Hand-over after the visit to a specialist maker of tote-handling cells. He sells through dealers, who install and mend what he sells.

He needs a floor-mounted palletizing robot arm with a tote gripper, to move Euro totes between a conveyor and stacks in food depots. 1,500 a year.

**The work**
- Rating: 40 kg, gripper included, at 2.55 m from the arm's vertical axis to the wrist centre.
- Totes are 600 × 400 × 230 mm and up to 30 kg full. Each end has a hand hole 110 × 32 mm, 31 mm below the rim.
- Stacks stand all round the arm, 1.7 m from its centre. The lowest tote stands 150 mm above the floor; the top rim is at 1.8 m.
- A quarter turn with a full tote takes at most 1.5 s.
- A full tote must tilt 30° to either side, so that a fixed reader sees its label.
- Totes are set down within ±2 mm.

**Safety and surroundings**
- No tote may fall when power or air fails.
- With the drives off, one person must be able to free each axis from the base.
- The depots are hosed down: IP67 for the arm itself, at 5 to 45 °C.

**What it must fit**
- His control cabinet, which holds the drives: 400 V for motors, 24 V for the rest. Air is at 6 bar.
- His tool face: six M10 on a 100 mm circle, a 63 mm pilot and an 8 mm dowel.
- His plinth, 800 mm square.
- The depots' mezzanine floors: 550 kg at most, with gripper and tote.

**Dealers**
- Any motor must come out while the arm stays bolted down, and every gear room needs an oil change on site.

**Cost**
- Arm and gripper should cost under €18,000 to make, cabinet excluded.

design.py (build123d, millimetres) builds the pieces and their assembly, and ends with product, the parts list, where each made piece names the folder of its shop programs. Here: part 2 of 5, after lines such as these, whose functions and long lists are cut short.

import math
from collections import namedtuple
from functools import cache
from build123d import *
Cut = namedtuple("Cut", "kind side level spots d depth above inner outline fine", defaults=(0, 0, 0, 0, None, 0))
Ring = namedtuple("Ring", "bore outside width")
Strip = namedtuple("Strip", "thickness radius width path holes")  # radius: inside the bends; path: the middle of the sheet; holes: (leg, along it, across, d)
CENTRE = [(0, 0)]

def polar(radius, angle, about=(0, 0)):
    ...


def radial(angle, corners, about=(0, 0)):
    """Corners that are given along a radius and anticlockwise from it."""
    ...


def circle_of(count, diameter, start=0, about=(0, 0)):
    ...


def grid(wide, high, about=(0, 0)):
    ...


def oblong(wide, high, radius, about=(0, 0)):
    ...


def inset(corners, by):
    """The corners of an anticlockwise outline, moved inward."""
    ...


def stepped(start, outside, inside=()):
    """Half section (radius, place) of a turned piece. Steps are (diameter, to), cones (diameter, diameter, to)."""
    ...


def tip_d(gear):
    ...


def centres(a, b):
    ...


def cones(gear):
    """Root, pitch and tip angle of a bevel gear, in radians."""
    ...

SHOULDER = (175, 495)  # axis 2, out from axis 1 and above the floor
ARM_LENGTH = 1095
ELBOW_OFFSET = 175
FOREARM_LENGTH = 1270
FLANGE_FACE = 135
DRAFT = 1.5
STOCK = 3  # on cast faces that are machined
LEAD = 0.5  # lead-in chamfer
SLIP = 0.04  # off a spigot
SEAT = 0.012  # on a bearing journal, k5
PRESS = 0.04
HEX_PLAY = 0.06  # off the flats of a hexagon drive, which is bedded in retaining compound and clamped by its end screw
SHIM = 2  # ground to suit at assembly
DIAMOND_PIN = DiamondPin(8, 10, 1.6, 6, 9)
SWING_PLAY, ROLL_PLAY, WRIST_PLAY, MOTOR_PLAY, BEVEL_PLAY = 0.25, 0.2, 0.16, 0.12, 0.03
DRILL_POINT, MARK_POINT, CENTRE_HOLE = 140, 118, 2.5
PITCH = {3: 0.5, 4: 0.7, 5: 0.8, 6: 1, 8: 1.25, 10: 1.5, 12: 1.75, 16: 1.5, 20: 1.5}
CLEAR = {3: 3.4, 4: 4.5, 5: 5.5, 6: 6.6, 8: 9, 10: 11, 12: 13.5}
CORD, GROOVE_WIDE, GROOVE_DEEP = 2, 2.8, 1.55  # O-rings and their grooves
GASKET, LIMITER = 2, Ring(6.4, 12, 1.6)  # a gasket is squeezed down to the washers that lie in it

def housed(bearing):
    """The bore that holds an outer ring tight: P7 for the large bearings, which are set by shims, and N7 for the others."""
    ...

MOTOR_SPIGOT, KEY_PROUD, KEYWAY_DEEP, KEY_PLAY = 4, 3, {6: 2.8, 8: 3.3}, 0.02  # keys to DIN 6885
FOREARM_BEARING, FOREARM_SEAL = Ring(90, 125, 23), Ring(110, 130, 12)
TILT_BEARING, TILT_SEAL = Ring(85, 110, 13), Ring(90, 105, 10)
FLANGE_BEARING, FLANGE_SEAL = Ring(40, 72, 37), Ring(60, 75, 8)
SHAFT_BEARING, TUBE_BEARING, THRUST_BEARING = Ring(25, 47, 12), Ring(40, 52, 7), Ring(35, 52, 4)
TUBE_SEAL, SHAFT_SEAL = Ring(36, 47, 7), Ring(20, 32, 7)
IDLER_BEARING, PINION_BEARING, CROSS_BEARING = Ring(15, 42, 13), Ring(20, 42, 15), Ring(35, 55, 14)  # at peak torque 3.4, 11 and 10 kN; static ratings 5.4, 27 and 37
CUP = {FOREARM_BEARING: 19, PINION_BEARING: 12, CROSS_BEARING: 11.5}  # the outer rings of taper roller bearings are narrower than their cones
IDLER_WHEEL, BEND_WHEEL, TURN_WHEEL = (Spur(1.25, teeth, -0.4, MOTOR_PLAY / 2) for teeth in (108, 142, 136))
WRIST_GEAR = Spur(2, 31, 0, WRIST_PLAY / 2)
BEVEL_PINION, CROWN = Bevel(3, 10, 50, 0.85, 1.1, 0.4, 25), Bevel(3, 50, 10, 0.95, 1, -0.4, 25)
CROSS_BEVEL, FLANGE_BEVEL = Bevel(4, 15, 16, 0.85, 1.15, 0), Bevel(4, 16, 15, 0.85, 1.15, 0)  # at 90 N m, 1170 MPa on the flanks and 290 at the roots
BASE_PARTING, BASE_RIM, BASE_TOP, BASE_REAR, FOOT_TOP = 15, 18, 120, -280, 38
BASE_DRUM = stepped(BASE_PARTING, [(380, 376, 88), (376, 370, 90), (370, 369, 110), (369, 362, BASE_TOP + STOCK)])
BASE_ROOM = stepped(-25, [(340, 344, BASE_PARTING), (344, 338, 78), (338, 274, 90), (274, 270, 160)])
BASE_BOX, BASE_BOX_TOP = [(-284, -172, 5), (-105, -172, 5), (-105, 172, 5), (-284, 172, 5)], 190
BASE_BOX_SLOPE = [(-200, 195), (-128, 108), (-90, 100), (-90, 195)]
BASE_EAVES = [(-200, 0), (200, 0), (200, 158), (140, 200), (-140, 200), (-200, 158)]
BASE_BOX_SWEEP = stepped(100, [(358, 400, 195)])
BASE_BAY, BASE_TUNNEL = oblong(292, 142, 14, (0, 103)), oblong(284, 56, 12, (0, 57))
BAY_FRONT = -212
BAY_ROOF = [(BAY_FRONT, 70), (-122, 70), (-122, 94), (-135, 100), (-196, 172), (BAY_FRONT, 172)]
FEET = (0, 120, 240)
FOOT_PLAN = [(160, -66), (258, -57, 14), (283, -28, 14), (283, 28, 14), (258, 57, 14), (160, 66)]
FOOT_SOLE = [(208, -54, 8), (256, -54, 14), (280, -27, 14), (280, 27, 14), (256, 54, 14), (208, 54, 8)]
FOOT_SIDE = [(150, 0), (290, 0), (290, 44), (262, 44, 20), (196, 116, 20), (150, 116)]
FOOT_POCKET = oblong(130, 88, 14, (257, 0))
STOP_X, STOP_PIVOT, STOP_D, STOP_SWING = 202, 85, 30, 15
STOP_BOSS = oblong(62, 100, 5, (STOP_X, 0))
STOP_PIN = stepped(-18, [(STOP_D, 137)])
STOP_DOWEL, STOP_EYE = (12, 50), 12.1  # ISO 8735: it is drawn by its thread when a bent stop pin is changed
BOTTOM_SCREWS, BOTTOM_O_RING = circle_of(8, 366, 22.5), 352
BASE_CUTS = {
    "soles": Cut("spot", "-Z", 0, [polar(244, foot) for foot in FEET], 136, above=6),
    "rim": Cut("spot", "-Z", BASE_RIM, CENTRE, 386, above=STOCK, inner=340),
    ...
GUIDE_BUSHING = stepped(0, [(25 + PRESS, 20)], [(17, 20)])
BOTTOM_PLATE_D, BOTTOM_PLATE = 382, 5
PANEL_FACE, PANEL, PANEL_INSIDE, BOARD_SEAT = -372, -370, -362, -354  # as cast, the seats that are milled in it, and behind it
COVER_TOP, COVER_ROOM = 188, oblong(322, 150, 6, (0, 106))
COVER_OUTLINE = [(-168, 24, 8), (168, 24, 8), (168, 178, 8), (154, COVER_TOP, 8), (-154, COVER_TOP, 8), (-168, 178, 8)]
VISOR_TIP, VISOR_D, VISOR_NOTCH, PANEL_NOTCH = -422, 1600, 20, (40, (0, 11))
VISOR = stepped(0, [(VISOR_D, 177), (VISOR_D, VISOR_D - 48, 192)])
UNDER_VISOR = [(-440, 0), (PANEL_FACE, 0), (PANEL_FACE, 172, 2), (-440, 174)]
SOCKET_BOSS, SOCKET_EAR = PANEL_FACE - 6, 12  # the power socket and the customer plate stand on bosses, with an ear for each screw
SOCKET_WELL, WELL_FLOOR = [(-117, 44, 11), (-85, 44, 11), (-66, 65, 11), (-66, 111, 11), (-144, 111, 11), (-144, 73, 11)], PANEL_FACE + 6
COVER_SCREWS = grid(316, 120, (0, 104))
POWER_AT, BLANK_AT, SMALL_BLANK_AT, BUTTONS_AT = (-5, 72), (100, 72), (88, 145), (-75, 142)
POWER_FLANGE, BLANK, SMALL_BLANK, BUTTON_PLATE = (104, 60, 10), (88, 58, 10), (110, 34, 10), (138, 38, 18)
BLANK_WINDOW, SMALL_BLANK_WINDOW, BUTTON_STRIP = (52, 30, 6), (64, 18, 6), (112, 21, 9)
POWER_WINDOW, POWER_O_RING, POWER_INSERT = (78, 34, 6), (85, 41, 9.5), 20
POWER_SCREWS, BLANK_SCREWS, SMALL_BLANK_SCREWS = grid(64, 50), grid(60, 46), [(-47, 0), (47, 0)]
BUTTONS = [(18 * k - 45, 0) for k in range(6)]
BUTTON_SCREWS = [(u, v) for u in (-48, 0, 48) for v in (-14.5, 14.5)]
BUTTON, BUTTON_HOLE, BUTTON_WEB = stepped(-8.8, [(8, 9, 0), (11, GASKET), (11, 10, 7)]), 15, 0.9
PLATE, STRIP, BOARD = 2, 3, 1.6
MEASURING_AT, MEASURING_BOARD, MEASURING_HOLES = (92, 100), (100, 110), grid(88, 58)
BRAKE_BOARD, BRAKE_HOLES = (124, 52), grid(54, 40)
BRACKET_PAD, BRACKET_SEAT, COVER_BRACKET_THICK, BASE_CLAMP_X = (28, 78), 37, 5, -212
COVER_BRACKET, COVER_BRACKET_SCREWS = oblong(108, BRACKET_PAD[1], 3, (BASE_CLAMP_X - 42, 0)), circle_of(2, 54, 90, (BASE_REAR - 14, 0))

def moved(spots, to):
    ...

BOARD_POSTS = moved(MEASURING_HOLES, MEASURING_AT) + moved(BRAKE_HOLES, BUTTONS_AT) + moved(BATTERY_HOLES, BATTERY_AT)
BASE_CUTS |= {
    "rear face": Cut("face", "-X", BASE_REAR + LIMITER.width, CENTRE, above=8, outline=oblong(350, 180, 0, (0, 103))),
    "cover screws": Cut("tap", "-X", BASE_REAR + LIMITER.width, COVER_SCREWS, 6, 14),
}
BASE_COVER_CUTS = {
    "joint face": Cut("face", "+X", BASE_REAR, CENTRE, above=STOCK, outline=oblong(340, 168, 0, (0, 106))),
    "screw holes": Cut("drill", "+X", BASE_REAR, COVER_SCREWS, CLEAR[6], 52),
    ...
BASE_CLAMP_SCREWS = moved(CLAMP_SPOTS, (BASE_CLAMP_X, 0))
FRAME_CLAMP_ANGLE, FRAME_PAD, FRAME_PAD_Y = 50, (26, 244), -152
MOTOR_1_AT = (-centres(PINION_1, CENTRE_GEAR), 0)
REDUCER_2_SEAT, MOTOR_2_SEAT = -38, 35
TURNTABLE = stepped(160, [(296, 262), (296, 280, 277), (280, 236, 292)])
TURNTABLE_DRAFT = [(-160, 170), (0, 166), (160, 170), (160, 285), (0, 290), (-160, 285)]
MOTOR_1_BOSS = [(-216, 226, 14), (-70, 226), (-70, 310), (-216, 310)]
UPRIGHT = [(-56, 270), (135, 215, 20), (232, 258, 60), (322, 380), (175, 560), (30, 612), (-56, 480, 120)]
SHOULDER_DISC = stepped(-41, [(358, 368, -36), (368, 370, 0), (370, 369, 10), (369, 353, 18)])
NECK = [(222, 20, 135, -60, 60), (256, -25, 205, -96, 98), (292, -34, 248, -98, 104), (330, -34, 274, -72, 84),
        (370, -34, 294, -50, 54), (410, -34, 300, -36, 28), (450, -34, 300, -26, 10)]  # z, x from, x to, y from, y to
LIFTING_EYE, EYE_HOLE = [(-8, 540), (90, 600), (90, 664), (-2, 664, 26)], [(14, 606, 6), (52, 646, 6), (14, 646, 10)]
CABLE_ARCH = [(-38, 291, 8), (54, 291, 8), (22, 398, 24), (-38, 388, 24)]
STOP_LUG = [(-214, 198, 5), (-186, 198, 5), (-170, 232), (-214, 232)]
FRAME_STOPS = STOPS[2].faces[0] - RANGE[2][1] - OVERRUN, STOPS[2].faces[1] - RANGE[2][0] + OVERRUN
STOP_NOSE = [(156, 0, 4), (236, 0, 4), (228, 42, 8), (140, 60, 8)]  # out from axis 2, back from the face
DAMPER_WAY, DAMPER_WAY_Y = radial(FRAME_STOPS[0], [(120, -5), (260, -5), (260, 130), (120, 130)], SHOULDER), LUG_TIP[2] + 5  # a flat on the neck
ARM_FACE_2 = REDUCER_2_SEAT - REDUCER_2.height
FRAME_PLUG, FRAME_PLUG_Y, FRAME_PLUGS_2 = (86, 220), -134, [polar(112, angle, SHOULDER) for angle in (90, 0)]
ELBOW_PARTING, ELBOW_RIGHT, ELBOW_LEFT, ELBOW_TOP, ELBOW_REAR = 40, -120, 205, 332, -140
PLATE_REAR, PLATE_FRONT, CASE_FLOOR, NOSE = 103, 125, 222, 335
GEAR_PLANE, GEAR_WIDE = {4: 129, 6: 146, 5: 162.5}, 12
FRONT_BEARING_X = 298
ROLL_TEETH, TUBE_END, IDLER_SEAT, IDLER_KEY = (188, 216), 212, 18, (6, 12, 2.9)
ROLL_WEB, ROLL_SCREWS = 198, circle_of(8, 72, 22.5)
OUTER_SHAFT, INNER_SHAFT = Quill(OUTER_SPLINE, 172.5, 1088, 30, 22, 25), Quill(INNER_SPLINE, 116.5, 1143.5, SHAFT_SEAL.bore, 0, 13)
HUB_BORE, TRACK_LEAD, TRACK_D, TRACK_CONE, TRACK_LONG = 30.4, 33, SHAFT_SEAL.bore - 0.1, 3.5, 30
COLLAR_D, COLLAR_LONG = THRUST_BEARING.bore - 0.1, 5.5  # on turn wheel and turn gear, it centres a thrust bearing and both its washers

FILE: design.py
MOUTH_D, MOUTH_DEEP, SHAFT_SEAL_DEEP = 37, 2, 9.5  # of the seat of a shaft seal
TURN_WHEEL_FACE, TURN_WHEEL_SPLINE = GEAR_PLANE[6] + GEAR_WIDE, 143  # the splines of turn wheel and turn gear end short of what is hardened
BEND_WHEEL_BLANK = stepped(GEAR_PLANE[5], [(tip_d(BEND_WHEEL), GEAR_PLANE[5] + GEAR_WIDE), (43, TUBE_END), (40 + SEAT, TUBE_END + TUBE_BEARING.width),
                                           (TUBE_SEAL.bore, 226), (TUBE_SEAL.bore, TRACK_LEAD, 230)],
                           [(MOUTH_D, GEAR_PLANE[5] + MOUTH_DEEP), (SHAFT_SEAL.outside, GEAR_PLANE[5] + SHAFT_SEAL_DEEP), (26, 199.5), (HUB_BORE, 230)])
TURN_WHEEL_BLANK = stepped(PLATE_FRONT - SHAFT_BEARING.width,
                           [(25 + SEAT, PLATE_FRONT), (31, GEAR_PLANE[6]), (tip_d(TURN_WHEEL), TURN_WHEEL_FACE), (COLLAR_D, TURN_WHEEL_FACE + COLLAR_LONG)],
                           [(14, TURN_WHEEL_SPLINE), (INNER_SHAFT.d + 2, TURN_WHEEL_FACE + COLLAR_LONG)])

# ---------------------------------------------------------------- forearm: on axis 4, by the place along it
WRIST_FACE = -185  # from the wrist centre
BELL_FACE = FOREARM_LENGTH + WRIST_FACE
BELL_FLOOR = BELL_FACE - 20
JOURNAL = stepped(TUBE_END, [(FOREARM_BEARING.bore + PRESS, FRONT_BEARING_X + FOREARM_BEARING.width), (100 + 2 * PRESS, NOSE + 2)])
SEAL_TRACK = stepped(NOSE - FOREARM_SEAL.width, [(FOREARM_SEAL.bore, NOSE + 2)], [(100, NOSE + 2)])  # a hard ring under the lip
FOREARM_ROWS = [(330, 82, 82, 2), (352, 78, 78, 2), (385, 66, 66, 2), (430, 59, 59, 2)]  # x, half width, half height, fullness
BELL_ROWS = [(985, 49, 49, 2), (1003, 54, 52, 2.1), (1021, 76, 64, 2.6), (1039, 99, 74, 3.3), (1057, 105, 77, 3.5), (1075, 105, 77, 3.5), (1093, 105, 77, 3.5)]
FOREARM_ROOM = stepped(160, [(42, 245), (42, 64, 265), (64, 330), (64, 102, 365), (102, 430), (102, 82, 990), (82, 1034), (82, 42, 1044), (42, 1140)])
BELL_ROOM = oblong(176, 62, 28)
FOREARM_RIB, FOREARM_PAD, FOREARM_PAD_X = oblong(560, 44, 20, (700, 0)), (35, 24), 560
WRIST_SCREWS, WRIST_DOWELS, WRIST_SCREW_SEAT = grid(124, 112), [(30, -62), (30, 62)], BELL_FACE - 27
# The aluminium forearm grows more than the steel outer shaft, on whose shoulders bend wheel and bend gear butt.
# So the front bearing locates that shaft, and the rear one slides in an H7 seat with room ahead of it
TUBE_FLOAT, TUBE_SLIDE_D = 1, TUBE_BEARING.outside + 0.01
TUBE_SEATS = {f"{end} {part} seat": Cut("bore", f"{'-+'[out > 0]}X", mouth - out * sunk, CENTRE, d, depth, above=6 * (not sunk))
              for end, out, mouth, bore, deep in (("rear", -1, TUBE_END, TUBE_SLIDE_D, TUBE_BEARING.width + TUBE_FLOAT),
                                                  ("front", 1, BELL_FLOOR, housed(TUBE_BEARING), TUBE_BEARING.width))
              for part, d, sunk, depth in (("bearing", bore, 0, deep), ("seal", TUBE_SEAL.outside, deep, TUBE_SEAL.width + 1))}
FOREARM_CUTS = {
    "wheel screws": Cut("tap", "-X", TUBE_END, ROLL_SCREWS, 8, 20),
    "wrist screws": Cut("drill", "+X", BELL_FACE, WRIST_SCREWS, CLEAR[10], 30),
    "dowel": Cut("ream", "+X", BELL_FACE, WRIST_DOWELS[1:], 8, 12),
    "diamond pin": Cut("ream", "+X", BELL_FACE, WRIST_DOWELS[:1], DIAMOND_PIN.shank_d, DIAMOND_PIN.shank + 1),
    "upper screw pockets": Cut("pocket", "+Z", 46, [(0, -62), (0, 62)], above=32, outline=oblong(50, 30, 6.5, (WRIST_SCREW_SEAT - 25, 0))),
    "lower screw pockets": Cut("pocket", "-Z", -46, [(0, -62), (0, 62)], above=32, outline=oblong(50, 30, 6.5, (WRIST_SCREW_SEAT - 25, 0))),
}
STRAP_X, STRAP_BAND, STRAP_EYE, STRAP_SLANT = 950, Ring(103.6, 106, 20), -62, 65

# ---------------------------------------------------------------- wrist: origin at the wrist centre
BARREL_D, CHEEK_IN, CHEEK_OUT, TILT_HALF, TILT_RIM, TILT_D, TILT_NOSE = 184, 41, 97, 40, 38, 172, 94
PINION_Y = centres(WRIST_GEAR, WRIST_GEAR)
GEAR_FLOOR, PINION_SHOULDER, PINION_ROOM_END, CROWN_ROOM, CROWN_FLOOR = -150, 91, 57, 156, 65
PINION_HEAD, CAGE_ROOM, CARRIER_D, CARRIER_FOOT = 36, 41, 48, PINION_SHOULDER + PINION_BEARING.width - CUP[PINION_BEARING]
FORK_ROWS = [(-193, 105, 77, 3.5), (-165, 104, 76, 3.5), (-135, 100, 72, 3.5), (-100, 96, 73, 3.8), (-60, 94, 78, 4.2), (-20, 93, 84, 4.5)]
FORK_RIB, FORK_RIB_HALF = [(-172, 92), (-96, 92), (-100, 100), (-156, 106), (-172, 103)], 22  # over each pinion
THROAT_SIDE = [(-87, 31), (-94, 41), (-128, 60), (-165, 95), (110, 95)]
FORK_THROAT = [(-TILT_D / 2, 0)] + [(x, -z) for x, z in THROAT_SIDE] + THROAT_SIDE[::-1]
THROAT_HALF = 54
GEAR_POCKET, WRIST_O_RING = oblong(193, 80, 36), oblong(200, 87, 39.5)
RETAINER, RETAINER_SCREWS = oblong(186, 74, 33), grid(62, 58)
WRIST_COVER_SCREWS, COVER_O_RING = circle_of(8, 173, 22.5), 163
PINIONS = [(-PINION_Y, 0), (PINION_Y, 0)]
RETAINER_HOLES = [(PINIONS, CAGE_ROOM), (CENTRE, 41), (RETAINER_SCREWS, CLEAR[5])]
FORK_PLUG, FORK_EQUIPMENT = (-167, 0), (-111, -35)
FORK_CUTS = {
    "joint face": Cut("face", "-X", WRIST_FACE, CENTRE, above=6, outline=oblong(214, 158, 0)),
    "gear pocket": Cut("pocket", "-X", WRIST_FACE, CENTRE, depth=GEAR_FLOOR - WRIST_FACE, outline=GEAR_POCKET),
    "O-ring groove": Cut("groove", "-X", WRIST_FACE, CENTRE, 3, GROOVE_DEEP, outline=WRIST_O_RING),
    "pinion carriers": Cut("bore", "-X", GEAR_FLOOR, PINIONS, CARRIER_D, -GEAR_FLOOR - CARRIER_FOOT),
    "cage rooms": Cut("spot", "-X", 5 - CARRIER_FOOT, PINIONS, CAGE_ROOM, above=5),
    "pinion rooms": Cut("spot", "-X", -PINION_ROOM_END, PINIONS, PINION_HEAD + 1, above=PINION_SHOULDER - PINION_ROOM_END),
    "shaft bearing": Cut("bore", "-X", GEAR_FLOOR, CENTRE, housed(SHAFT_BEARING), SHAFT_BEARING.width),
    "shaft relief": Cut("spot", "-X", GEAR_FLOOR + SHAFT_BEARING.width + 2, CENTRE, 41, above=2),
    "retainer screws": Cut("tap", "-X", GEAR_FLOOR, RETAINER_SCREWS, 5, 11),
    "wrist screws": Cut("tap", "-X", WRIST_FACE, WRIST_SCREWS, 10, 21),
    "dowels": Cut("ream", "-X", WRIST_FACE, WRIST_DOWELS, 8, 12),
    "oil plug seat": Cut("spot", "+Z", 73, [FORK_PLUG], 24, above=4),
    "oil plug": Cut("tap", "+Z", 73, [FORK_PLUG], 16, 36),
    **{f"cheeks and throat from {where}": Cut("pocket", side, 0, CENTRE, depth=1, above=BARREL_D / 2, outline=oblong(200, 2 * CHEEK_IN, 10.5, (10, 0)))
       for side, where in (("+Z", "above"), ("-Z", "below"))},
}
for side, sign, which in (("-Y", -1, "right"), ("+Y", 1, "left")):
    FORK_CUTS |= {
        f"{which} cover face": Cut("spot", side, sign * CHEEK_OUT, CENTRE, BARREL_D + 4, above=6, inner=146),
        f"{which} crown room": Cut("bore", side, sign * CHEEK_OUT, CENTRE, CROWN_ROOM, CHEEK_OUT - CROWN_FLOOR, inner=86),
        f"{which} bearing": Cut("bore", side, sign * CROWN_FLOOR, CENTRE, housed(TILT_BEARING), TILT_BEARING.width, inner=86),
        f"{which} seal": Cut("bore", side, sign * (CROWN_FLOOR - TILT_BEARING.width), CENTRE, TILT_SEAL.outside, 15, inner=86),
        f"{which} O-ring groove": Cut("groove", side, sign * CHEEK_OUT, CENTRE, 3, GROOVE_DEEP, inner=COVER_O_RING - 3),
        f"{which} cover screws": Cut("tap", side, sign * CHEEK_OUT, WRIST_COVER_SCREWS, 4, 10),
        f"{which} equipment seat": Cut("spot", side, sign * 93, [FORK_EQUIPMENT], 12, above=5),
        f"{which} equipment hole": Cut("tap", side, sign * 93, [FORK_EQUIPMENT], 6, 10),
    }
WRIST_COVER = stepped(CHEEK_OUT - 4, [(CROWN_ROOM - 0.1, CHEEK_OUT), (182, CHEEK_OUT + 3), (160, 150, CHEEK_OUT + 6)],
                      [(148, CHEEK_OUT + 2), (0, CHEEK_OUT + 4.5), (40, CHEEK_OUT + 5.2), (108, CHEEK_OUT + 6)])
WRIST_COVER_HOLES = Cut("drill", "+Z", CHEEK_OUT + 3, WRIST_COVER_SCREWS, CLEAR[4], 6)
TRUNNION_PILOT, TRUNNION_HEAD, TRUNNION_TOP, TRUNNION_CIRCLE, CROWN_BACK = 64, 96, 77, 74, 89
TRUNNION_SCREWS = circle_of(8, TRUNNION_CIRCLE, 22.5)[1:7]
CROWN_DOWEL, CROWN_DOWELS = (6, 60), circle_of(4, TRUNNION_CIRCLE)[1:]  # through crown and trunnion into the housing, they carry the torque of axis 5
CAP_SCREWS, STAY_FLAT, STAY_AT = grid(50, 74), 50.5, (0, TILT_NOSE + 5.5)
TILT_TOOLING = Cut("drill", "+Y", 8, [polar(63, angle) for angle in (105, 180, 255)], CLEAR[6], 18)  # for the fixture
TILT_CUTS = {
    "nose": Cut("face", "+X", TILT_NOSE, CENTRE, above=4, outline=oblong(90, 104, 0)),
    "flange bearing": Cut("bore", "+X", TILT_NOSE, CENTRE, housed(FLANGE_BEARING), FLANGE_BEARING.width, inner=58),
    "gear room": Cut("spot", "+X", 20, CENTRE, 67, above=TILT_NOSE - FLANGE_BEARING.width - 20, inner=58),
    "crown dowels": Cut("ream", "+Y", TILT_HALF, CROWN_DOWELS, CROWN_DOWEL[0], 12),
    "cap screws": Cut("tap", "+X", TILT_NOSE, CAP_SCREWS, 5, 12),
}
for side, sign, which in (("-Y", -1, "right"), ("+Y", 1, "left")):
    TILT_CUTS |= {
        f"{which} face": Cut("face", side, sign * TILT_HALF, CENTRE, above=STOCK, outline=oblong(190, 176, 0, (6, 0))),
        f"{which} pilot": Cut("bore", side, sign * TILT_HALF, CENTRE, TRUNNION_PILOT, TILT_HALF - 10, inner=56),
        f"{which} trunnion screws": Cut("tap", side, sign * TILT_HALF, TRUNNION_SCREWS, 6, 19),
    }
CROSS_SEATS = (38, 56.5)  # where the two taper roller bearings of the turn crown begin, back to back
# The lip of a tilt seal runs on a hard ring, which enters it cone first. The trunnion brings its bearing into the warmed fork, and is pressed into that ring
TRACK_BORE, TRACK_END = 84, CROWN_FLOOR - TILT_BEARING.width - 0.5
TILT_TRACK = stepped(TILT_HALF, [(TILT_SEAL.bore - 4.5, TILT_SEAL.bore, TILT_HALF + 6), (TILT_SEAL.bore, TRACK_END)], [(TRACK_BORE, TRACK_END)])
TRUNNION = stepped(TILT_HALF - 4, [(TRUNNION_PILOT - SLIP, TILT_HALF), (TRACK_BORE + PRESS, TRACK_END), (TRACK_BORE + PRESS, TILT_BEARING.bore + 2 * SEAT, TRACK_END + 1),
                                   (TILT_BEARING.bore + 2 * SEAT, CROWN_FLOOR + SHIM), (TRUNNION_HEAD - SLIP, TRUNNION_TOP)],
                   [(housed(CROSS_BEARING), CROSS_SEATS[0] + CROSS_BEARING.width), (49, CROSS_SEATS[1]), (housed(CROSS_BEARING), TRUNNION_TOP)])
TILT_SHIM = stepped(CROWN_FLOOR, [(92, CROWN_FLOOR + SHIM)], [(85.2, CROWN_FLOOR + SHIM)])  # the left sets the play of axis 5 and the right its preload
TRUNNION_CUTS = {"screw holes": Cut("drill", "+Z", TRUNNION_TOP, TRUNNION_SCREWS, CLEAR[6], 41),
                 "counterbores": Cut("spot", "+Z", TRUNNION_TOP - 6, TRUNNION_SCREWS, 11, above=6),
                 "dowels": Cut("ream", "+Z", TRUNNION_TOP, CROWN_DOWELS, CROWN_DOWEL[0], 38)}
CROWN_RADII, PINION_HEX = (58, 77), 17
CROWN_RIM = [(r, r / math.tan(cones(CROWN)[2])) for r in CROWN_RADII]  # from the apex
CROWN_RIM += moved([(0, -4), (-2.5, -4), (-2.5, 0)], (CROWN_RADII[1], CROWN_BACK - PINION_Y))  # a step for the jaws that hold it
BEND_CROWN_BLANK = CROWN_RIM + [(20, 27), (20, 15), (TRUNNION_HEAD / 2, 15), (TRUNNION_HEAD / 2, 13), (CROWN_RADII[0], 13)]
CROWN_RUN_OUT = Cut("groove", "-Z", BEND_CROWN_BLANK[-1][1], CENTRE, 6, 2.5, inner=2 * (CROWN_RADII[0] - 6))  # for the tooth cutter
PINION_SLOPE = 2 * math.tan(cones(BEVEL_PINION)[2])
BEVEL_PINION_BLANK = stepped(CROWN_RADII[0], [(CROWN_RADII[0] * PINION_SLOPE, PINION_HEAD, PINION_HEAD / PINION_SLOPE), (PINION_HEAD, CROWN_RADII[1]),
                                              (26, PINION_SHOULDER), (PINION_BEARING.bore + SEAT, 189)])
PINION_GAP = (PINION_SHOULDER + PINION_BEARING.width, -GEAR_FLOOR - PINION_BEARING.width)  # between a pinion's bearings, which stand back to back
PINION_SPACER = stepped(PINION_GAP[0], [(26, PINION_GAP[1])], [(20.2, PINION_GAP[1])])  # ground to set their preload
# The cups bear on the rib of a steel carrier, which the retainer clamps against the fork's shoulder; its ends are ground to suit the bore's depth
PINION_CARRIER = stepped(CARRIER_FOOT, [(CARRIER_D + PRESS / 2, -GEAR_FLOOR)], [(housed(PINION_BEARING), PINION_GAP[0]), (36, PINION_GAP[1]), (housed(PINION_BEARING), -GEAR_FLOOR)])
# Turn crown and tool flange each run on a hollow stem of their own. A bevel gear's shaft enters it by pilot and spline,
# and one screw clamps gear, shim and inner rings against the stem's shoulder
BevelShaft = namedtuple("BevelShaft", "gear front d back shoulder end screw phase")
HUB_PILOT, HUB_PILOT_LONG, HUB_SPLINE_BORE, CROWN_WEB, FLANGE_WEB, FLANGE_SEAT = 27, 11, 22, 83, 109, TILT_NOSE - FLANGE_BEARING.width
CROSS_SHAFT = BevelShaft(CROSS_BEVEL, 19, 63, 35, (41, CROSS_SEATS[0] - SHIM), CROWN_WEB - 1, 10, 0)
FLANGE_SHAFT = BevelShaft(FLANGE_BEVEL, 18, 66, 35, (50, FLANGE_SEAT - SHIM), FLANGE_WEB - 1, 12, 0.5)
CROWN_SHIM_SPAN = (CROSS_SEATS[1] + CROSS_BEARING.width, TRUNNION_TOP + 2)
TURN_CROWN_HUB = stepped(CROSS_SEATS[0] + 0.5, [(CROSS_BEARING.bore + SEAT, PINION_Y + CROWN_RIM[0][1]), (36, CROWN_SHIM_SPAN[1])],
                         [(HUB_PILOT, CROSS_SEATS[0] + HUB_PILOT_LONG), (HUB_SPLINE_BORE, CROWN_WEB), (34, CROWN_BACK)])
TURN_CROWN_BLANK = CROWN_RIM + moved(TURN_CROWN_HUB[4:] + TURN_CROWN_HUB[:4] + [(CROWN_RADII[0], CROWN_SHIM_SPAN[1])], (0, -PINION_Y))
CROSS_SPACER = stepped(CROSS_SEATS[0] + CROSS_BEARING.width, [(41, CROSS_SEATS[1])], [(35.2, CROSS_SEATS[1])])  # takes the screw's force, and is ground to set the preload
CROWN_SHIM = stepped(CROWN_SHIM_SPAN[0], [(42, CROWN_SHIM_SPAN[1])], [(36.2, CROWN_SHIM_SPAN[1])])  # sets the play of the turn crown
CROSS_SHIM, FLANGE_SHIM = (stepped(at, [(d, at + SHIM)], [(HUB_PILOT + 0.2, at + SHIM)]) for d, at in (CROSS_SHAFT.shoulder, FLANGE_SHAFT.shoulder))  # set that of the last pair
SIDE_GEAR_LONG, SIDE_GEAR_TEETH = 40, (6, 18)
SIDE_GEAR_BLANK = stepped(0, [(26, SIDE_GEAR_TEETH[0]), (tip_d(WRIST_GEAR), SIDE_GEAR_TEETH[1]), (26, SIDE_GEAR_LONG)], [(PINION_HEX - 0.5, SIDE_GEAR_LONG)])
BEND_GEAR_TEETH, TURN_GEAR_TEETH, TURN_GEAR_SPLINE = (-184, -172), (-167.5, -155.5), (-153, -126)
BEND_GEAR_BLANK = stepped(-223, [(TRACK_LEAD, TUBE_SEAL.bore, -219), (TUBE_SEAL.bore, -212), (40 + SEAT, -205), (43, BEND_GEAR_TEETH[0]), (tip_d(WRIST_GEAR), BEND_GEAR_TEETH[1])],
                          [(HUB_BORE, -209), (26, BEND_GEAR_TEETH[1] - SHAFT_SEAL_DEEP), (SHAFT_SEAL.outside, BEND_GEAR_TEETH[1] - MOUTH_DEEP), (MOUTH_D, BEND_GEAR_TEETH[1])])
TURN_GEAR_BLANK = stepped(TURN_GEAR_TEETH[0] - COLLAR_LONG, [(COLLAR_D, TURN_GEAR_TEETH[0]), (tip_d(WRIST_GEAR), TURN_GEAR_TEETH[1]), (31, GEAR_FLOOR),
                                                             (25 + SEAT, GEAR_FLOOR + SHAFT_BEARING.width), (25 + SEAT, 24.5, GEAR_FLOOR + SHAFT_BEARING.width + 1),
                                                             (24.5, TURN_GEAR_SPLINE[1])],
                          [(INNER_SHAFT.d + 2, TURN_GEAR_SPLINE[0]), (14, TURN_GEAR_SPLINE[1])])
CAP_FACE, NOSE_O_RING = TILT_NOSE + 11, 76
NOSE_CAP = stepped(TILT_NOSE, [(104, CAP_FACE)], [(65, CAP_FACE - FLANGE_SEAL.width), (FLANGE_SEAL.outside, CAP_FACE)])
NOSE_CAP_CUTS = {"screw holes": Cut("drill", "+Z", CAP_FACE, CAP_SCREWS, CLEAR[5], 12),
                 "O-ring groove": Cut("groove", "-Z", TILT_NOSE, CENTRE, 3, GROOVE_DEEP, inner=NOSE_O_RING - 3),
                 "counterbores": Cut("spot", "+Z", CAP_FACE - 5, CAP_SCREWS, 10, above=5),
                 "flat": Cut("face", "+X", STAY_FLAT, CENTRE, above=2, outline=oblong(30, 14, 0, STAY_AT)),
                 "swivel fitting": Cut("tap", "+X", STAY_FLAT, [STAY_AT], 5, 8.5)}
TOOL_PILOT, TOOL_SCREWS, TOOL_DOWEL = 63, circle_of(6, 100), [(0, 50)]
TOOL_FLANGE = stepped(FLANGE_SEAT + 0.5, [(FLANGE_BEARING.bore + SEAT, TILT_NOSE), (50, TILT_NOSE + 3), (FLANGE_SEAL.bore, CAP_FACE + 2), (70, 82, 117), (120, 125, 122), (125, FLANGE_FACE)],
                      [(HUB_PILOT, FLANGE_SEAT + HUB_PILOT_LONG), (HUB_SPLINE_BORE, FLANGE_WEB), (42, FLANGE_FACE - 8), (TOOL_PILOT, FLANGE_FACE)])
TOOL_FLANGE_CUTS = {"tool screws": Cut("tap", "+Z", FLANGE_FACE, TOOL_SCREWS, 10, 21), "dowel": Cut("ream", "+Z", FLANGE_FACE, TOOL_DOWEL, 8, 11)}
PINION_TAP = Cut("tap", "+Z", 189, CENTRE, 8, 18)
PINION_DRIVE = (PINION_HEX - HEX_PLAY, -GEAR_FLOOR - 0.5, PINION_TAP.level)  # hexagon: across flats, from, to
CROWN_SPAN, PINION_SPAN, BEVEL_SPAN = (56.5, 81), (55, 81), (22, 50)  # tooth gaps, from the apex
WASHERS = {8: Ring(9, 34, 3), 10: Ring(10.5, 32, 5), 12: Ring(13, 37, 6)}

# ---------------------------------------------------------------- gripper: origin on the flange face, z away from it
SWIVEL_HIGH, SWIVEL_D, SWIVEL_RING = 30, 125, (144, 2, 18)
STAY_SCREWS = (-6, 6)
SWIVEL_STAY = Strip(3, 3, 24, [(52, TILT_NOSE - 0.5), (52, 112.5), (73.5, 112.5), (73.5, FLANGE_FACE + 16)],
                    [(0, 6, 0, CLEAR[5]), *[(2, 32.5, y, CLEAR[5]) for y in STAY_SCREWS]])
RISER, RISER_LONG = (160, 80, 5), 160  # wide, high, wall
RISER_SCREWS = grid(120, 130)
RISER_CUTS = {"tool screws": Cut("drill", "-Z", 0, [(y, x) for x, y in TOOL_SCREWS], CLEAR[10], 10),
              "way for screws and driver": Cut("drill", "+Z", RISER[1], [(y, x) for x, y in TOOL_SCREWS], 18, 12),
              "deck screws": Cut("tap", "+Z", RISER[1], RISER_SCREWS, 5, 8)}
DECK, DECK_THICK = SWIVEL_HIGH + RISER[1], 5
DECK_UNDER = DECK + DECK_THICK
TOTE, TOTE_BAND, TOTE_WALL, HAND_HOLE = (600, 400, 230), 80, 2.5, (110, 32, 31)  # hand hole: wide, high, below the rim
# Each jaw hangs on a yoke under two ball guides, which carry the tote: 150 N and 4.2 N m each in a 1 g lift, against ratings of 3400 and 13.
# Its cylinder only pushes, by a floating joint, and a sensor sees the yoke once the jaw is in the hand hole
CYLINDER_X, CYLINDER, ROD_LEVEL, STROKE, JAW_X = 180, (60, 44, 38), DECK_UNDER + 23, 25, 275
CYLINDER_SCREWS, CYLINDER_PORT = grid(40, 34, (CYLINDER_X - 4, 0)), (CYLINDER_X + 22, 0)  # the port is at the rod end: air draws the jaw in
RAIL, RAIL_X, RAIL_SIDES, RAIL_PITCH = (70, 12, 8), 245, (-40, 40), 25
CARRIAGE, CARRIAGE_X, YOKE, YOKE_TOP = (35.4, 27, 10), 259, (32, 110, 20), DECK_UNDER + 13
RAIL_SCREWS, CARRIAGE_SCREWS = [(RAIL_X + k * RAIL_PITCH, 0) for k in (-1, 0, 1)], grid(15, 20, (CARRIAGE_X, 0))
DECK_RAIL_SCREWS, YOKE_SCREWS = ([spot for y in RAIL_SIDES for spot in moved(spots, (0, y))] for spots in (RAIL_SCREWS, CARRIAGE_SCREWS))
JOINT_D, JOINT_SEAT, JAW_SCREWS = 16, 261, (-20, 20)
YOKE_CUTS = {"screw holes": Cut("drill", "+Z", YOKE_TOP + YOKE[2], YOKE_SCREWS, CLEAR[3], YOKE[2] + 1),
             "counterbores": Cut("spot", "+Z", YOKE_TOP + YOKE[2] - 3, YOKE_SCREWS, 6.5, above=3),
             "joint room": Cut("spot", "-X", JOINT_SEAT, [(0, ROD_LEVEL)], JOINT_D + 1, above=JOINT_SEAT - JAW_X + YOKE[0]),
             "joint": Cut("tap", "-X", JOINT_SEAT, [(0, ROD_LEVEL)], 6, JAW_X - JOINT_SEAT + 2),
             "jaw screws": Cut("tap", "+X", JAW_X, [(y, ROD_LEVEL) for y in JAW_SCREWS], 6, 14)}
SENSOR_THREAD, SENSOR_LONG, SENSOR_GAP = Cut("tap", "+Z", DECK_THICK, circle_of(2, 2 * (JAW_X - 4)), 8, DECK_THICK + 2, fine=1), 30, 1
SENSOR_REACH = YOKE_TOP - SENSOR_GAP - DECK
FITTING_D, FITTING_BRANCH, FITTING_REACH, TEE_HIGH = 16, 18, 20, 36
TOTE_DROP = 8  # from deck to rim while the tote hangs; to pick, the deck comes within 3 of the rim and the jaws enter with 5 to spare
DECK_OUTLINE = oblong(TOTE[0] - 10, TOTE[1] - 10, 15)
GUIDES = grid(TOTE[0] - 55, TOTE[1] - 55)  # in the tote's corners, so that it can't slide off the jaws
TOTE_GUIDE, GUIDE_THREAD = stepped(0, [(24, TOTE_DROP + 12), (24, 12, TOTE_DROP + 30)]), Cut("tap", "-Z", 0, CENTRE, 6, 13)
DECK_HOLES = [(RISER_SCREWS, CLEAR[5]), (GUIDES, CLEAR[6]),
              *[(spots + [(-x, y) for x, y in spots], d) for spots, d in ((CYLINDER_SCREWS, CLEAR[6]), (DECK_RAIL_SCREWS, CLEAR[4]), ([CYLINDER_PORT], 18))]]
JAW_LEVEL, JAW_TIP, JAW_LAND, JAW_BEVEL = DECK_UNDER + TOTE_DROP + HAND_HOLE[2] + 2, 304, 1, 25
JAW = Strip(4, 4, 70, [(JAW_X + 2, ROD_LEVEL - 9), (JAW_X + 2, JAW_LEVEL), (JAW_TIP, JAW_LEVEL)], [(0, 9, y, CLEAR[6]) for y in JAW_SCREWS])
VALVE_BOX, VALVE_BOX_X, VALVE_BOX_WALL = (260, 200, 122), -5, 2
BOX_INLET, BOX_OUTLET = (-40, 26), (40, 26)
DOOR_SCREWS, DOOR_LUG = [(-72, 80), (72, 80)], 10 - VALVE_BOX[1] / 2
VALVE, VALVE_SCREWS = (60, 40, 44), [(0, -14), (0, 14)]
TOOL_HOSE_D = 16


# ---------------------------------------------------------------- synchronization marks: a pair stands in line at the zero of each axis
def mark(side, level, spot):
    return Cut("mark", side, level, [spot], 4, 2)


ZERO_MARKS = {
    "Base": [mark("-Y", -185.5, (0, 104))],
    "Frame": [mark("-Y", -149, (0, 182)), mark("+X", SHOULDER[0] + 185, (-28, SHOULDER[1]))],
    "Lower arm": [mark("+X", 141, (-130, 0)), mark("+Z", ARM_LENGTH + 109, (0, -190))],
    "Elbow housing": [mark("-Y", ELBOW_RIGHT - 1, (0, 134))],
    "Gear case": [mark("+Z", ELBOW_OFFSET + 85.5, (NOSE - 7, 0))],
    "Forearm": [mark("+Z", 81, (NOSE + 9, 0))],
    "Wrist fork": [mark("+Z", BARREL_D / 2 + 1, (0, -48))],
    "Tilt housing": [mark("+Z", TILT_D / 2, (0, -30))],
    "Nose cap": [mark("+Y", 53, (0, TILT_NOSE + 6))],
    "Tool flange": [mark("+Y", 63.5, (0, FLANGE_FACE - 7))],
}


# ================================================================ modelling helpers; most act on the part that is being built
ADD, CUT, KEEP = Mode.ADD, Mode.SUBTRACT, Mode.INTERSECT


def on(side, level=0, spot=(0, 0), turn=0):
    """A place on the face that looks toward `side`, with z out of that face."""
    axis = "XYZ".index(side[1])
    origin, normal = list(spot), [0, 0, 0]
    origin.insert(axis, level)
    normal[axis] = int(side[0] + "1")
    return Plane(origin, x_dir=(0, 1, 0) if axis == 0 else (1, 0, 0), z_dir=normal).location * Rot(0, 0, turn)


def outline(corners):
    """A sketch through corners (u, v) or (u, v, radius)."""
    with BuildSketch() as sketch:
        Polygon(*[corner[:2] for corner in corners], align=None)
        for u, v, *radius in corners:
            if radius and radius[0]:
                fillet(sketch.vertices().sort_by_distance((u, v, 0))[0], radius[0])
    return sketch.face()


def disc(diameter, about=(0, 0)):
    return Face(Wire.make_circle(diameter / 2, Plane((*about, 0))))


def across(axis, level):
    return on({"X": "+X", "Y": "-Y", "Z": "+Z"}[axis], level)


def prism(sketch, axis, start, end, mode=ADD):
    return extrude(across(axis, start) * sketch, end - start, dir=[axis == name for name in "XYZ"], mode=mode)


def drafted(sketch, axis, parting, *ends, edge=0, taper=DRAFT, mode=ADD):
    """A sketch drawn from the parting to each end with draft, its far edge rounded."""
    halves = []
    for end in ends:
        half = Solid.extrude_taper(sketch, (0, 0, abs(end - parting)), taper)
        if edge:
            half = half.fillet(edge, half.faces().sort_by(Axis.Z)[-1].edges())
        halves.append(across(axis, parting) * (half if (end > parting) != (axis == "Y") else half.mirror(Plane.XY)))
    add(halves[0].fuse(*halves[1:]) if halves[1:] else halves[0], mode=mode)


def flared(corners, axis, parting, *ends, mode=CUT):
    """An opening that widens from the parting toward each end."""
    for end in ends:
        wider = inset(corners, -abs(end - parting) * math.tan(math.radians(DRAFT)))
        loft([across(axis, parting) * outline(corners), across(axis, end) * outline(wider)], ruled=True, mode=mode)


def ridged(half, start, end):
    """Corners of a slab from start to end whose two faces fall away from the parting at u = 0."""
    fall = half * math.tan(math.radians(DRAFT))
    return [(-half, start + fall), (0, start), (half, start + fall), (half, end - fall), (0, end), (-half, end - fall)]


def swapped(corners):
    return [(v, u, *radius) for u, v, *radius in corners[::-1]]


def oval(u0, u1, v0, v1, fullness):
    """A section that is widest at v = 0. Fullness 2 is an ellipse, 4 nearly square."""
    full = lambda c: math.copysign(abs(c) ** (2 / fullness), c)
    points = [((u0 + u1) / 2 + (u1 - u0) / 2 * full(c), (v1 if s > 0 else -v0) * full(s)) for c, s in circle_of(32, 2, 180 / 32)]
    return Face(Wire(Edge.make_spline(points, periodic=True, parameters=list(range(33)))))


def chamfered(profile, lead=LEAD):
    """A turned profile with a lead-in on each square outside corner."""
    points = []
    for before, corner, after in zip(profile[-1:] + profile, profile, profile[1:] + profile[:1]):
        a, b = Vector(*corner) - Vector(*before), Vector(*after) - Vector(*corner)
        size = min(lead, 0.3 * a.length, 0.3 * b.length)
        if corner[0] and abs(a.dot(b)) < 1e-6 and a.cross(b).Z > 0:
            points += [tuple(Vector(*corner) + way.normalized() * size)[:2] for way in (-a, b)]
        elif abs(a.cross(b).Z) > 1e-9:
            points.append(corner)
    return points


def revolved(profile, at=Location(), mode=ADD):
    section = Face(Wire.make_polygon([(r, 0, z) for r, z in profile]))
    add(at * Solid.revolve(section, 360, Axis.Z), mode=mode)


def turned(profile, at=Location()):
    revolved(chamfered(profile), at)


def holes(spots, diameter, start, end, axis="Z", mode=CUT):
    extrude([across(axis, start) * disc(diameter, spot) for spot in spots], end - start, dir=[axis == name for name in "XYZ"], mode=mode)


def pitch_of(cut):
    return cut.fine or PITCH.get(cut.d)


def drilled(cut):
    """Diameter and full-diameter depth of the drill for a hole, a thread or a reamed hole."""
    if cut.kind == "tap":
        return round(cut.d - pitch_of(cut), 2), cut.depth + 2 * pitch_of(cut)
    return (cut.d - 0.2, cut.depth + 0.6) if cut.kind == "ream" else (cut.d, cut.depth)

def machine(*cuts, faces=()):
    """Faces, bores, pockets, holes and threads; with `faces`, the same on each of these slanting places."""
    chips = []
    for cut in cuts:
        axis, out, r = cut.side[1], int(cut.side[0] + "1"), cut.d / 2
        if cut.outline:
            shape = outline(inset(cut.outline, -r)).cut(outline(inset(cut.outline, r))).face() if cut.kind == "groove" else outline(cut.outline)
            chips += [prism(Pos(*spot) * shape, axis, cut.level - out * cut.depth, cut.level + out * (cut.above + 1), Mode.PRIVATE).solid() for spot in cut.spots]
            continue
        if cut.kind == "spot":
            profile = [(0, 0), (r, 0), (r, cut.above + 1), (0, cut.above + 1)]
        elif cut.kind == "groove":
            profile = stepped(-cut.depth, [(cut.inner + 2 * cut.d, 0)], [(cut.inner, 0)])
        elif cut.kind == "centre":
            profile = [(0, -CENTRE_HOLE), (CENTRE_HOLE * math.tan(math.pi / 6), 0), (0, 0)]
        elif cut.kind == "bore":
            profile = [(0, -cut.depth), (r, -cut.depth), (r, -LEAD), (r + LEAD, 0), (0, 0)]
        else:
            drill, deep = drilled(cut)
            point = drill / 2 / math.tan(math.radians((MARK_POINT if cut.kind == "mark" else DRILL_POINT) / 2))
            profile = [(0, -deep - point), (drill / 2, -deep)] + [(drill / 2, -cut.depth), (r, -cut.depth)] * (drill < cut.d) + [(r, 0), (0, 0)]
        tool = Solid.revolve(Face(Wire.make_polygon([(x, 0, z) for x, z in profile])), 360, Axis.Z)
        chips += [on(cut.side, cut.level, spot) * tool for spot in cut.spots]
    if chips:
        add([face * chip for face in faces for chip in chips] or chips, mode=CUT)


def o_ring_groove(mean_d, face, into):
    levels = sorted((face, face + into * GROOVE_DEEP))
    revolved(stepped(levels[0], [(mean_d + GROOVE_WIDE, levels[1])], [(mean_d - GROOVE_WIDE, levels[1])]), mode=CUT)


def grooved(*grooves):
    for groove in grooves:
        revolved(stepped(groove.start, [(groove.d + 1, groove.end)], [(groove.floor, groove.end)]), mode=CUT)


def hexagon(flats):
    return outline(circle_of(6, flats / math.cos(math.pi / 6)))


def hex_drive(flats, start, end):
    prism(disc(2 * flats).cut(hexagon(flats)).face(), "Z", start, end, CUT)


def keyway(bore, key, start, end):
    floor = bore / 2 + KEYWAY_DEEP[key]
    prism(outline(grid(floor, key + KEY_PLAY, (floor / 2, 0))), "Z", start, end, CUT)


def half_gap(gear, radius, play):
    """Half the angle of the gap between two involute teeth at a radius, in degrees."""
    pitch_r, angle = gear.module * gear.teeth / 2, math.radians(gear.angle)
    involute = lambda a: math.tan(a) - a
    tooth = gear.module * (math.pi / 2 + 2 * gear.shift * math.tan(angle)) - play
    return math.degrees(math.pi / gear.teeth - tooth / 2 / pitch_r - involute(angle) + involute(math.acos(min(1, pitch_r * math.cos(angle) / radius))))


def gap_section(flank, foot, beyond):
    """A tooth gap that is symmetric about y = 0: three points of one flank, its foot on the root, and a point clear of the tip."""
    other = lambda p: Vector(p.X, -p.Y, p.Z)
    corners = [flank[2], beyond, other(beyond), other(flank[2])], [other(flank[0]), other(foot), foot, flank[0]]
    lines = [Edge.make_line(a, b) for run in corners for a, b in zip(run, run[1:]) if (a - b).length > 1e-6]
    return Wire([Edge.make_three_point_arc(*flank), Edge.make_three_point_arc(*map(other, flank)), *lines])


def spur_teeth(gear, start, end):
    """Makes teeth of the blank's rim; the first gap lies on +x. Pinions keep their lead-in, wheels have square tips."""
    tip = tip_d(gear) / 2
    root = tip - 2.25 * gear.module
    low = max(root, gear.module * gear.teeth / 2 * math.cos(math.radians(gear.angle)))
    pinion, edges = gear.teeth < 40, []
    radii = (low, 0.6 * low + 0.4 * tip, tip + 0.05 * pinion)
    point = lambda r, side, gap: Vector(*polar(r, 360 * gap / gear.teeth + side * half_gap(gear, r, gear.play)))
    for k in range(gear.teeth):
        floor = [point(low, -1, k), point(root, -1, k), point(root, 1, k), point(low, 1, k)]
        edges += [Edge.make_three_point_arc(*[point(r, side, k) for r in radii]) for side in (-1, 1)]
        edges += [Edge.make_line(a, b) for a, b in [*zip(floor, floor[1:]), (point(radii[2], 1, k), point(radii[2], -1, k + 1))] if (a - b).length > 1e-6]
    if pinion:
        prism(Face(Wire.make_circle(tip + 1), [Wire(edges)]), "Z", start, end, CUT)
    else:
        revolved(stepped(start, [(2 * tip + 2, end)], [(2 * root - 1, end)]), mode=CUT)
        prism(Face(Wire(edges), [Wire.make_circle(root - 1)]), "Z", start, end)


def spline_hole(gear):
    """Corners of the broached hole that takes a splined shaft."""
    pitch_r = gear.module * gear.teeth / 2
    radii = [pitch_r + gear.module * k for k in (-1.1, -0.35, 0.35, 1.1)]
    return [polar(r, 360 * k / gear.teeth + side * half_gap(gear, r, 0))
            for k in range(gear.teeth) for side, run in ((-1, radii[::-1]), (1, radii)) for r in run]


def splined(blank, spline):
    prism(outline(spline_hole(spline)), "Z", min(z for _, z in blank), max(z for _, z in blank), CUT)


def bevel_ray(gear, cone):
    """The line from the apex along the flank of the gap on +x, at a cone angle: a spherical involute."""
    pitch, angle = cones(gear)[1], math.radians(gear.angle)
    base = math.asin(math.sin(pitch) * math.cos(angle))
    involute = lambda g: math.acos(min(1, math.cos(g) / math.cos(base))) / math.sin(base) - math.acos(min(1, math.tan(base) / math.tan(g)))
    tooth = (math.pi / 2 + 2 * gear.shift * math.tan(angle) - BEVEL_PLAY / 2 / gear.module) / gear.teeth
    turn = math.pi / gear.teeth - tooth - involute(pitch) + involute(cone)
    return Vector(math.sin(cone) * math.cos(turn), math.sin(cone) * math.sin(turn), math.cos(cone))


def bevel_flank(gear):
    """Foot and three points of the flank, on the plane one unit from the apex along the pitch line."""
    root, pitch, tip = cones(gear)
    low = max(root, math.asin(math.sin(pitch) * math.cos(math.radians(gear.angle))))
    rays = [bevel_ray(gear, cone) for cone in (root, low, 0.6 * low + 0.4 * tip, tip + 0.001)]
    return [ray / ray.dot(Vector(math.sin(pitch), 0, math.cos(pitch))) for ray in rays]


def bevel_teeth(gear, near, far, phase=0):
    """Cuts the gaps between two distances from the apex; the first lies `phase` pitches from +x."""
    pitch = cones(gear)[1]
    sections = []
    for distance in (near, far):
        foot, *flank = [point * distance for point in bevel_flank(gear)]
        sections.append(gap_section(flank, foot, flank[2] + Vector(math.cos(pitch), 0, -math.sin(pitch)) * distance / 50))
    gap = Solid.make_loft(sections, ruled=True)
    add([Rot(0, 0, 360 * (k + phase) / gear.teeth) * gap for k in range(gear.teeth)], mode=CUT)


def strip_hole(strip, leg, along, aside, face=1):
    """The place of a hole on the left (face 1) or right (-1) side of a bent strip, with z out of that side."""
    a, b = (Vector(u, 0, v) for u, v in strip.path[leg:leg + 2])
    way = (b - a).normalized()
    normal = way.cross(Vector(0, 1, 0)) * face
    return Plane(a + way * along + Vector(0, aside, 0) + normal * strip.thickness / 2, x_dir=way, z_dir=normal).location


def bent(strip):
    """A strip with square bends."""
    with BuildPart() as part:
        with BuildSketch(Plane.XZ):
            with BuildLine():
                middle = FilletPolyline(*strip.path, radius=strip.radius + strip.thickness / 2, mode=Mode.PRIVATE)
                sides = [middle.wire().offset_2d(strip.thickness / 2, side=side, closed=False) for side in (Side.LEFT, Side.RIGHT)]
                add(sides)
                for end in (strip.path[0], strip.path[-1]):
                    Line(*[side.vertices().sort_by_distance((*end, 0))[0] for side in sides])
            make_face()
        extrude(amount=strip.width / 2, both=True)
        for *place, d in strip.holes:
            with Locations(strip_hole(strip, *place)):
                Hole(d / 2, strip.thickness)
    return part.part


def flat(sketch, thickness, *drillings):
    """A flat piece with holes, each set given as (spots, diameter)."""
    with BuildPart() as part:
        prism(sketch, "Z", 0, thickness)
        for spots, diameter in drillings:
            holes(spots, diameter, 0, thickness)
    return part.part


def plain_turned(profile, *cuts):
    with BuildPart() as part:
        turned(profile)
        machine(*cuts)
    return part.part


def casting(skin, room, cuts, marks=()):
    with BuildPart() as part:
        add(skin)
        add(room, mode=CUT)
        machine(*cuts.values(), *marks)
    return part.part


def gasket(edge, width, screws):
    """A frame with an eye for the washer at each screw."""
    with BuildPart() as part:
        prism(outline(edge), "Z", 0, GASKET)
        prism(outline(inset(edge, width)).cut(*[disc(LIMITER.outside + 10, spot) for spot in screws]).face(), "Z", 0, GASKET, CUT)
        holes(screws, LIMITER.outside, 0, GASKET)
    return part.part


# ================================================================ base
@cache
def base_skin():
    with BuildPart() as foot:
        drafted(outline(FOOT_PLAN), "Z", BASE_PARTING, BASE_TOP)
        prism(outline(FOOT_SIDE), "Y", -80, 80, KEEP)
        drafted(outline(FOOT_POCKET), "Z", BASE_TOP, FOOT_TOP + STOCK, edge=4, mode=CUT)
        drafted(outline(FOOT_SOLE), "Z", BASE_PARTING, -STOCK)
    with BuildPart() as skin:
        drafted(outline(BASE_BOX), "Z", BASE_PARTING, BASE_BOX_TOP, taper=1.2)
        prism(outline(BASE_BOX_SLOPE), "Y", -200, 200, CUT)
        prism(outline(BASE_EAVES), "X", -300, -100, KEEP)
        revolved(BASE_BOX_SWEEP, mode=CUT)
        revolved(BASE_DRUM)
        add([Rot(0, 0, angle) * foot.part for angle in FEET])
        drafted(outline(STOP_BOSS), "Z", BASE_PARTING, BASE_TOP + STOCK, edge=3)
    return skin.part


@cache
def base_room():
    with BuildPart() as room:
        prism(outline(BAY_ROOF), "Y", -140, 140)
        revolved(stepped(60, [(382, 100), (382, 424, 195)]), mode=CUT)
        revolved(BASE_ROOM)
        prism(outline(BASE_BAY), "X", BASE_REAR - 20, BAY_FRONT)
        prism(outline(BASE_TUNNEL), "X", BAY_FRONT, -116)
        holes(BOTTOM_SCREWS, 16, BASE_RIM, BASE_RIM + 17)
    return room.part


def make_base():
    return casting(base_skin(), base_room(), BASE_CUTS, ZERO_MARKS["Base"])


@cache
def base_cover_skin():
    with BuildPart() as skin:
        drafted(outline(COVER_OUTLINE), "X", BASE_REAR + STOCK, VISOR_TIP - STOCK)
        revolved(VISOR, Pos(VISOR_TIP + VISOR_D / 2, 0), KEEP)
        prism(outline(UNDER_VISOR), "Y", -200, 200, CUT)
        holes([(VISOR_TIP - 1, 0)], VISOR_NOTCH, 170, COVER_TOP)
        drafted(disc(*PANEL_NOTCH), "X", PANEL_FACE, PANEL_FACE + 7, mode=CUT)
        for size, at, ears in ((POWER_FLANGE, POWER_AT, POWER_SCREWS), (BLANK, BLANK_AT, BLANK_SCREWS)):
            for shape in (outline(inset(oblong(*size, at), -0.5)), *[disc(SOCKET_EAR, ear) for ear in moved(ears, at)]):
                drafted(shape, "X", PANEL_FACE, SOCKET_BOSS - 2)
        drafted(outline(inset(SOCKET_WELL, 2)), "X", PANEL_FACE, WELL_FLOOR - 2, mode=CUT)
    return skin.part


@cache
def base_cover_room():
    parting = BASE_REAR + STOCK
    with BuildPart() as room:
        drafted(outline(COVER_ROOM), "X", parting, PANEL_INSIDE, edge=3)
        for corner in inset(COVER_SCREWS, -7):
            drafted(outline(oblong(40, 40, 10, corner)), "X", PANEL_INSIDE, parting, mode=CUT)
        for spot in BOARD_POSTS:
            revolved(stepped(PANEL_INSIDE, [(9, 7, BOARD_SEAT + 2)]), on("+X", 0, spot), CUT)
        drafted(outline(inset(SOCKET_WELL, -4)), "X", PANEL_INSIDE, WELL_FLOOR + 8, mode=CUT)
        prism(outline(grid(BRACKET_PAD[1], 16, (0, BRACKET_SEAT - 6))), "X", BASE_REAR - BRACKET_PAD[0], parting, CUT)
        for size, at in ((POWER_WINDOW, POWER_AT), (BLANK_WINDOW, BLANK_AT)):
            drafted(outline(inset(oblong(*size, at), 2)), "X", PANEL_INSIDE, PANEL_FACE)
    return room.part


def make_base_cover():
    return casting(base_cover_skin(), base_cover_room(), BASE_COVER_CUTS)


def make_base_gasket():
    return gasket(COVER_OUTLINE, 8, COVER_SCREWS)


def make_bottom_plate():
    return flat(disc(BOTTOM_PLATE_D), BOTTOM_PLATE, (BOTTOM_SCREWS, CLEAR[5]))


def make_cover_bracket():
    return flat(outline(COVER_BRACKET), COVER_BRACKET_THICK, (COVER_BRACKET_SCREWS, 6), (BASE_CLAMP_SCREWS, 5))


def make_customer_plate():
    return flat(outline(oblong(*BLANK)), PLATE, (BLANK_SCREWS, CLEAR[4]))


def make_fieldbus_plate():
    return flat(outline(oblong(*SMALL_BLANK)), PLATE, (SMALL_BLANK_SCREWS, CLEAR[4]))


def make_button_strip():
    """Seals the panel. Each button hangs in a thin web, its stem just clear of a switch of the brake release board."""
    with BuildPart() as strip:
        prism(outline(oblong(*BUTTON_STRIP)), "Z", 0, GASKET)
        holes(BUTTONS, BUTTON_HOLE, BUTTON_WEB, GASKET)
        for spot in BUTTONS:
            revolved(BUTTON, Pos(*spot))
    return strip.part


def make_button_plate():
    return flat(outline(oblong(*BUTTON_PLATE)), PLATE, (BUTTONS, BUTTON_HOLE), (BUTTON_SCREWS, CLEAR[4]))


def make_measuring_board():
    return flat(outline(grid(*MEASURING_BOARD)), BOARD, (MEASURING_HOLES, 3.2))


def make_brake_board():
    return flat(outline(grid(*BRAKE_BOARD)), BOARD, (BRAKE_HOLES, 3.2))


def make_guide_bushing():
    return plain_turned(GUIDE_BUSHING)


def make_stop_pin():
    """Leans over in its slot before it stops the frame's lug, so that axis 1 reaches 180 degrees both ways."""
    with BuildPart() as pin:
        turned(STOP_PIN)
        machine(Cut("centre", "-Z", STOP_PIN[0][1], CENTRE))
        holes(CENTRE, STOP_EYE, -STOP_D, STOP_D, "X")
    return pin.part


# ================================================================ frame
def lofted(rows, mode=ADD):
    loft([Pos(0, 0, z) * oval(*sizes, 2.6) for z, *sizes in rows], mode=mode)


@cache
def frame_skin():
    with BuildPart() as motor_boss:
        drafted(outline(MOTOR_1_BOSS), "Y", 0, -74, 74)
        prism(disc(196, MOTOR_1_AT), "Z", 200, 320, KEEP)
    with BuildPart() as skin:
        revolved(TURNTABLE)
        prism(outline(TURNTABLE_DRAFT), "X", -200, 200, KEEP)
        lofted(NECK)
        add(motor_boss.part)
        drafted(outline(STOP_LUG), "Y", 0, -10, 10)
        drafted(outline(UPRIGHT), "Y", 0, -35, 16)
        revolved(SHOULDER_DISC, on("+Y", 0, SHOULDER))
        drafted(outline(oblong(156, 156, 24, SHOULDER)), "Y", 0, MOTOR_2_SEAT + STOCK)
        drafted(outline(LIFTING_EYE), "Y", 0, -14, 14, edge=4)
        flared(DAMPER_WAY, "Y", DAMPER_WAY_Y, ARM_FACE_2)
        for angle, way in zip(FRAME_STOPS, (-1, 1)):
            nose = radial(angle, [(out, way * back, r) for out, back, r in STOP_NOSE][::way], SHOULDER)
            drafted(outline(nose), "Y", 0, ARM_FACE_2 + 1, taper=1.2)
        drafted(disc(80, FRAME_PAD), "Y", 0, FRAME_PAD_Y - STOCK)
        drafted(disc(40, FRAME_PLUG), "Y", 0, FRAME_PLUG_Y - STOCK)
        revolved(stepped(-REDUCER_2_SEAT + STOCK, [(318, 324, 130)]), on("-Y", 0, SHOULDER), CUT)
        flared(CABLE_ARCH, "Y", 0, -125, 125)
        flared(EYE_HOLE, "Y", 0, -50, 50)
    return skin.part
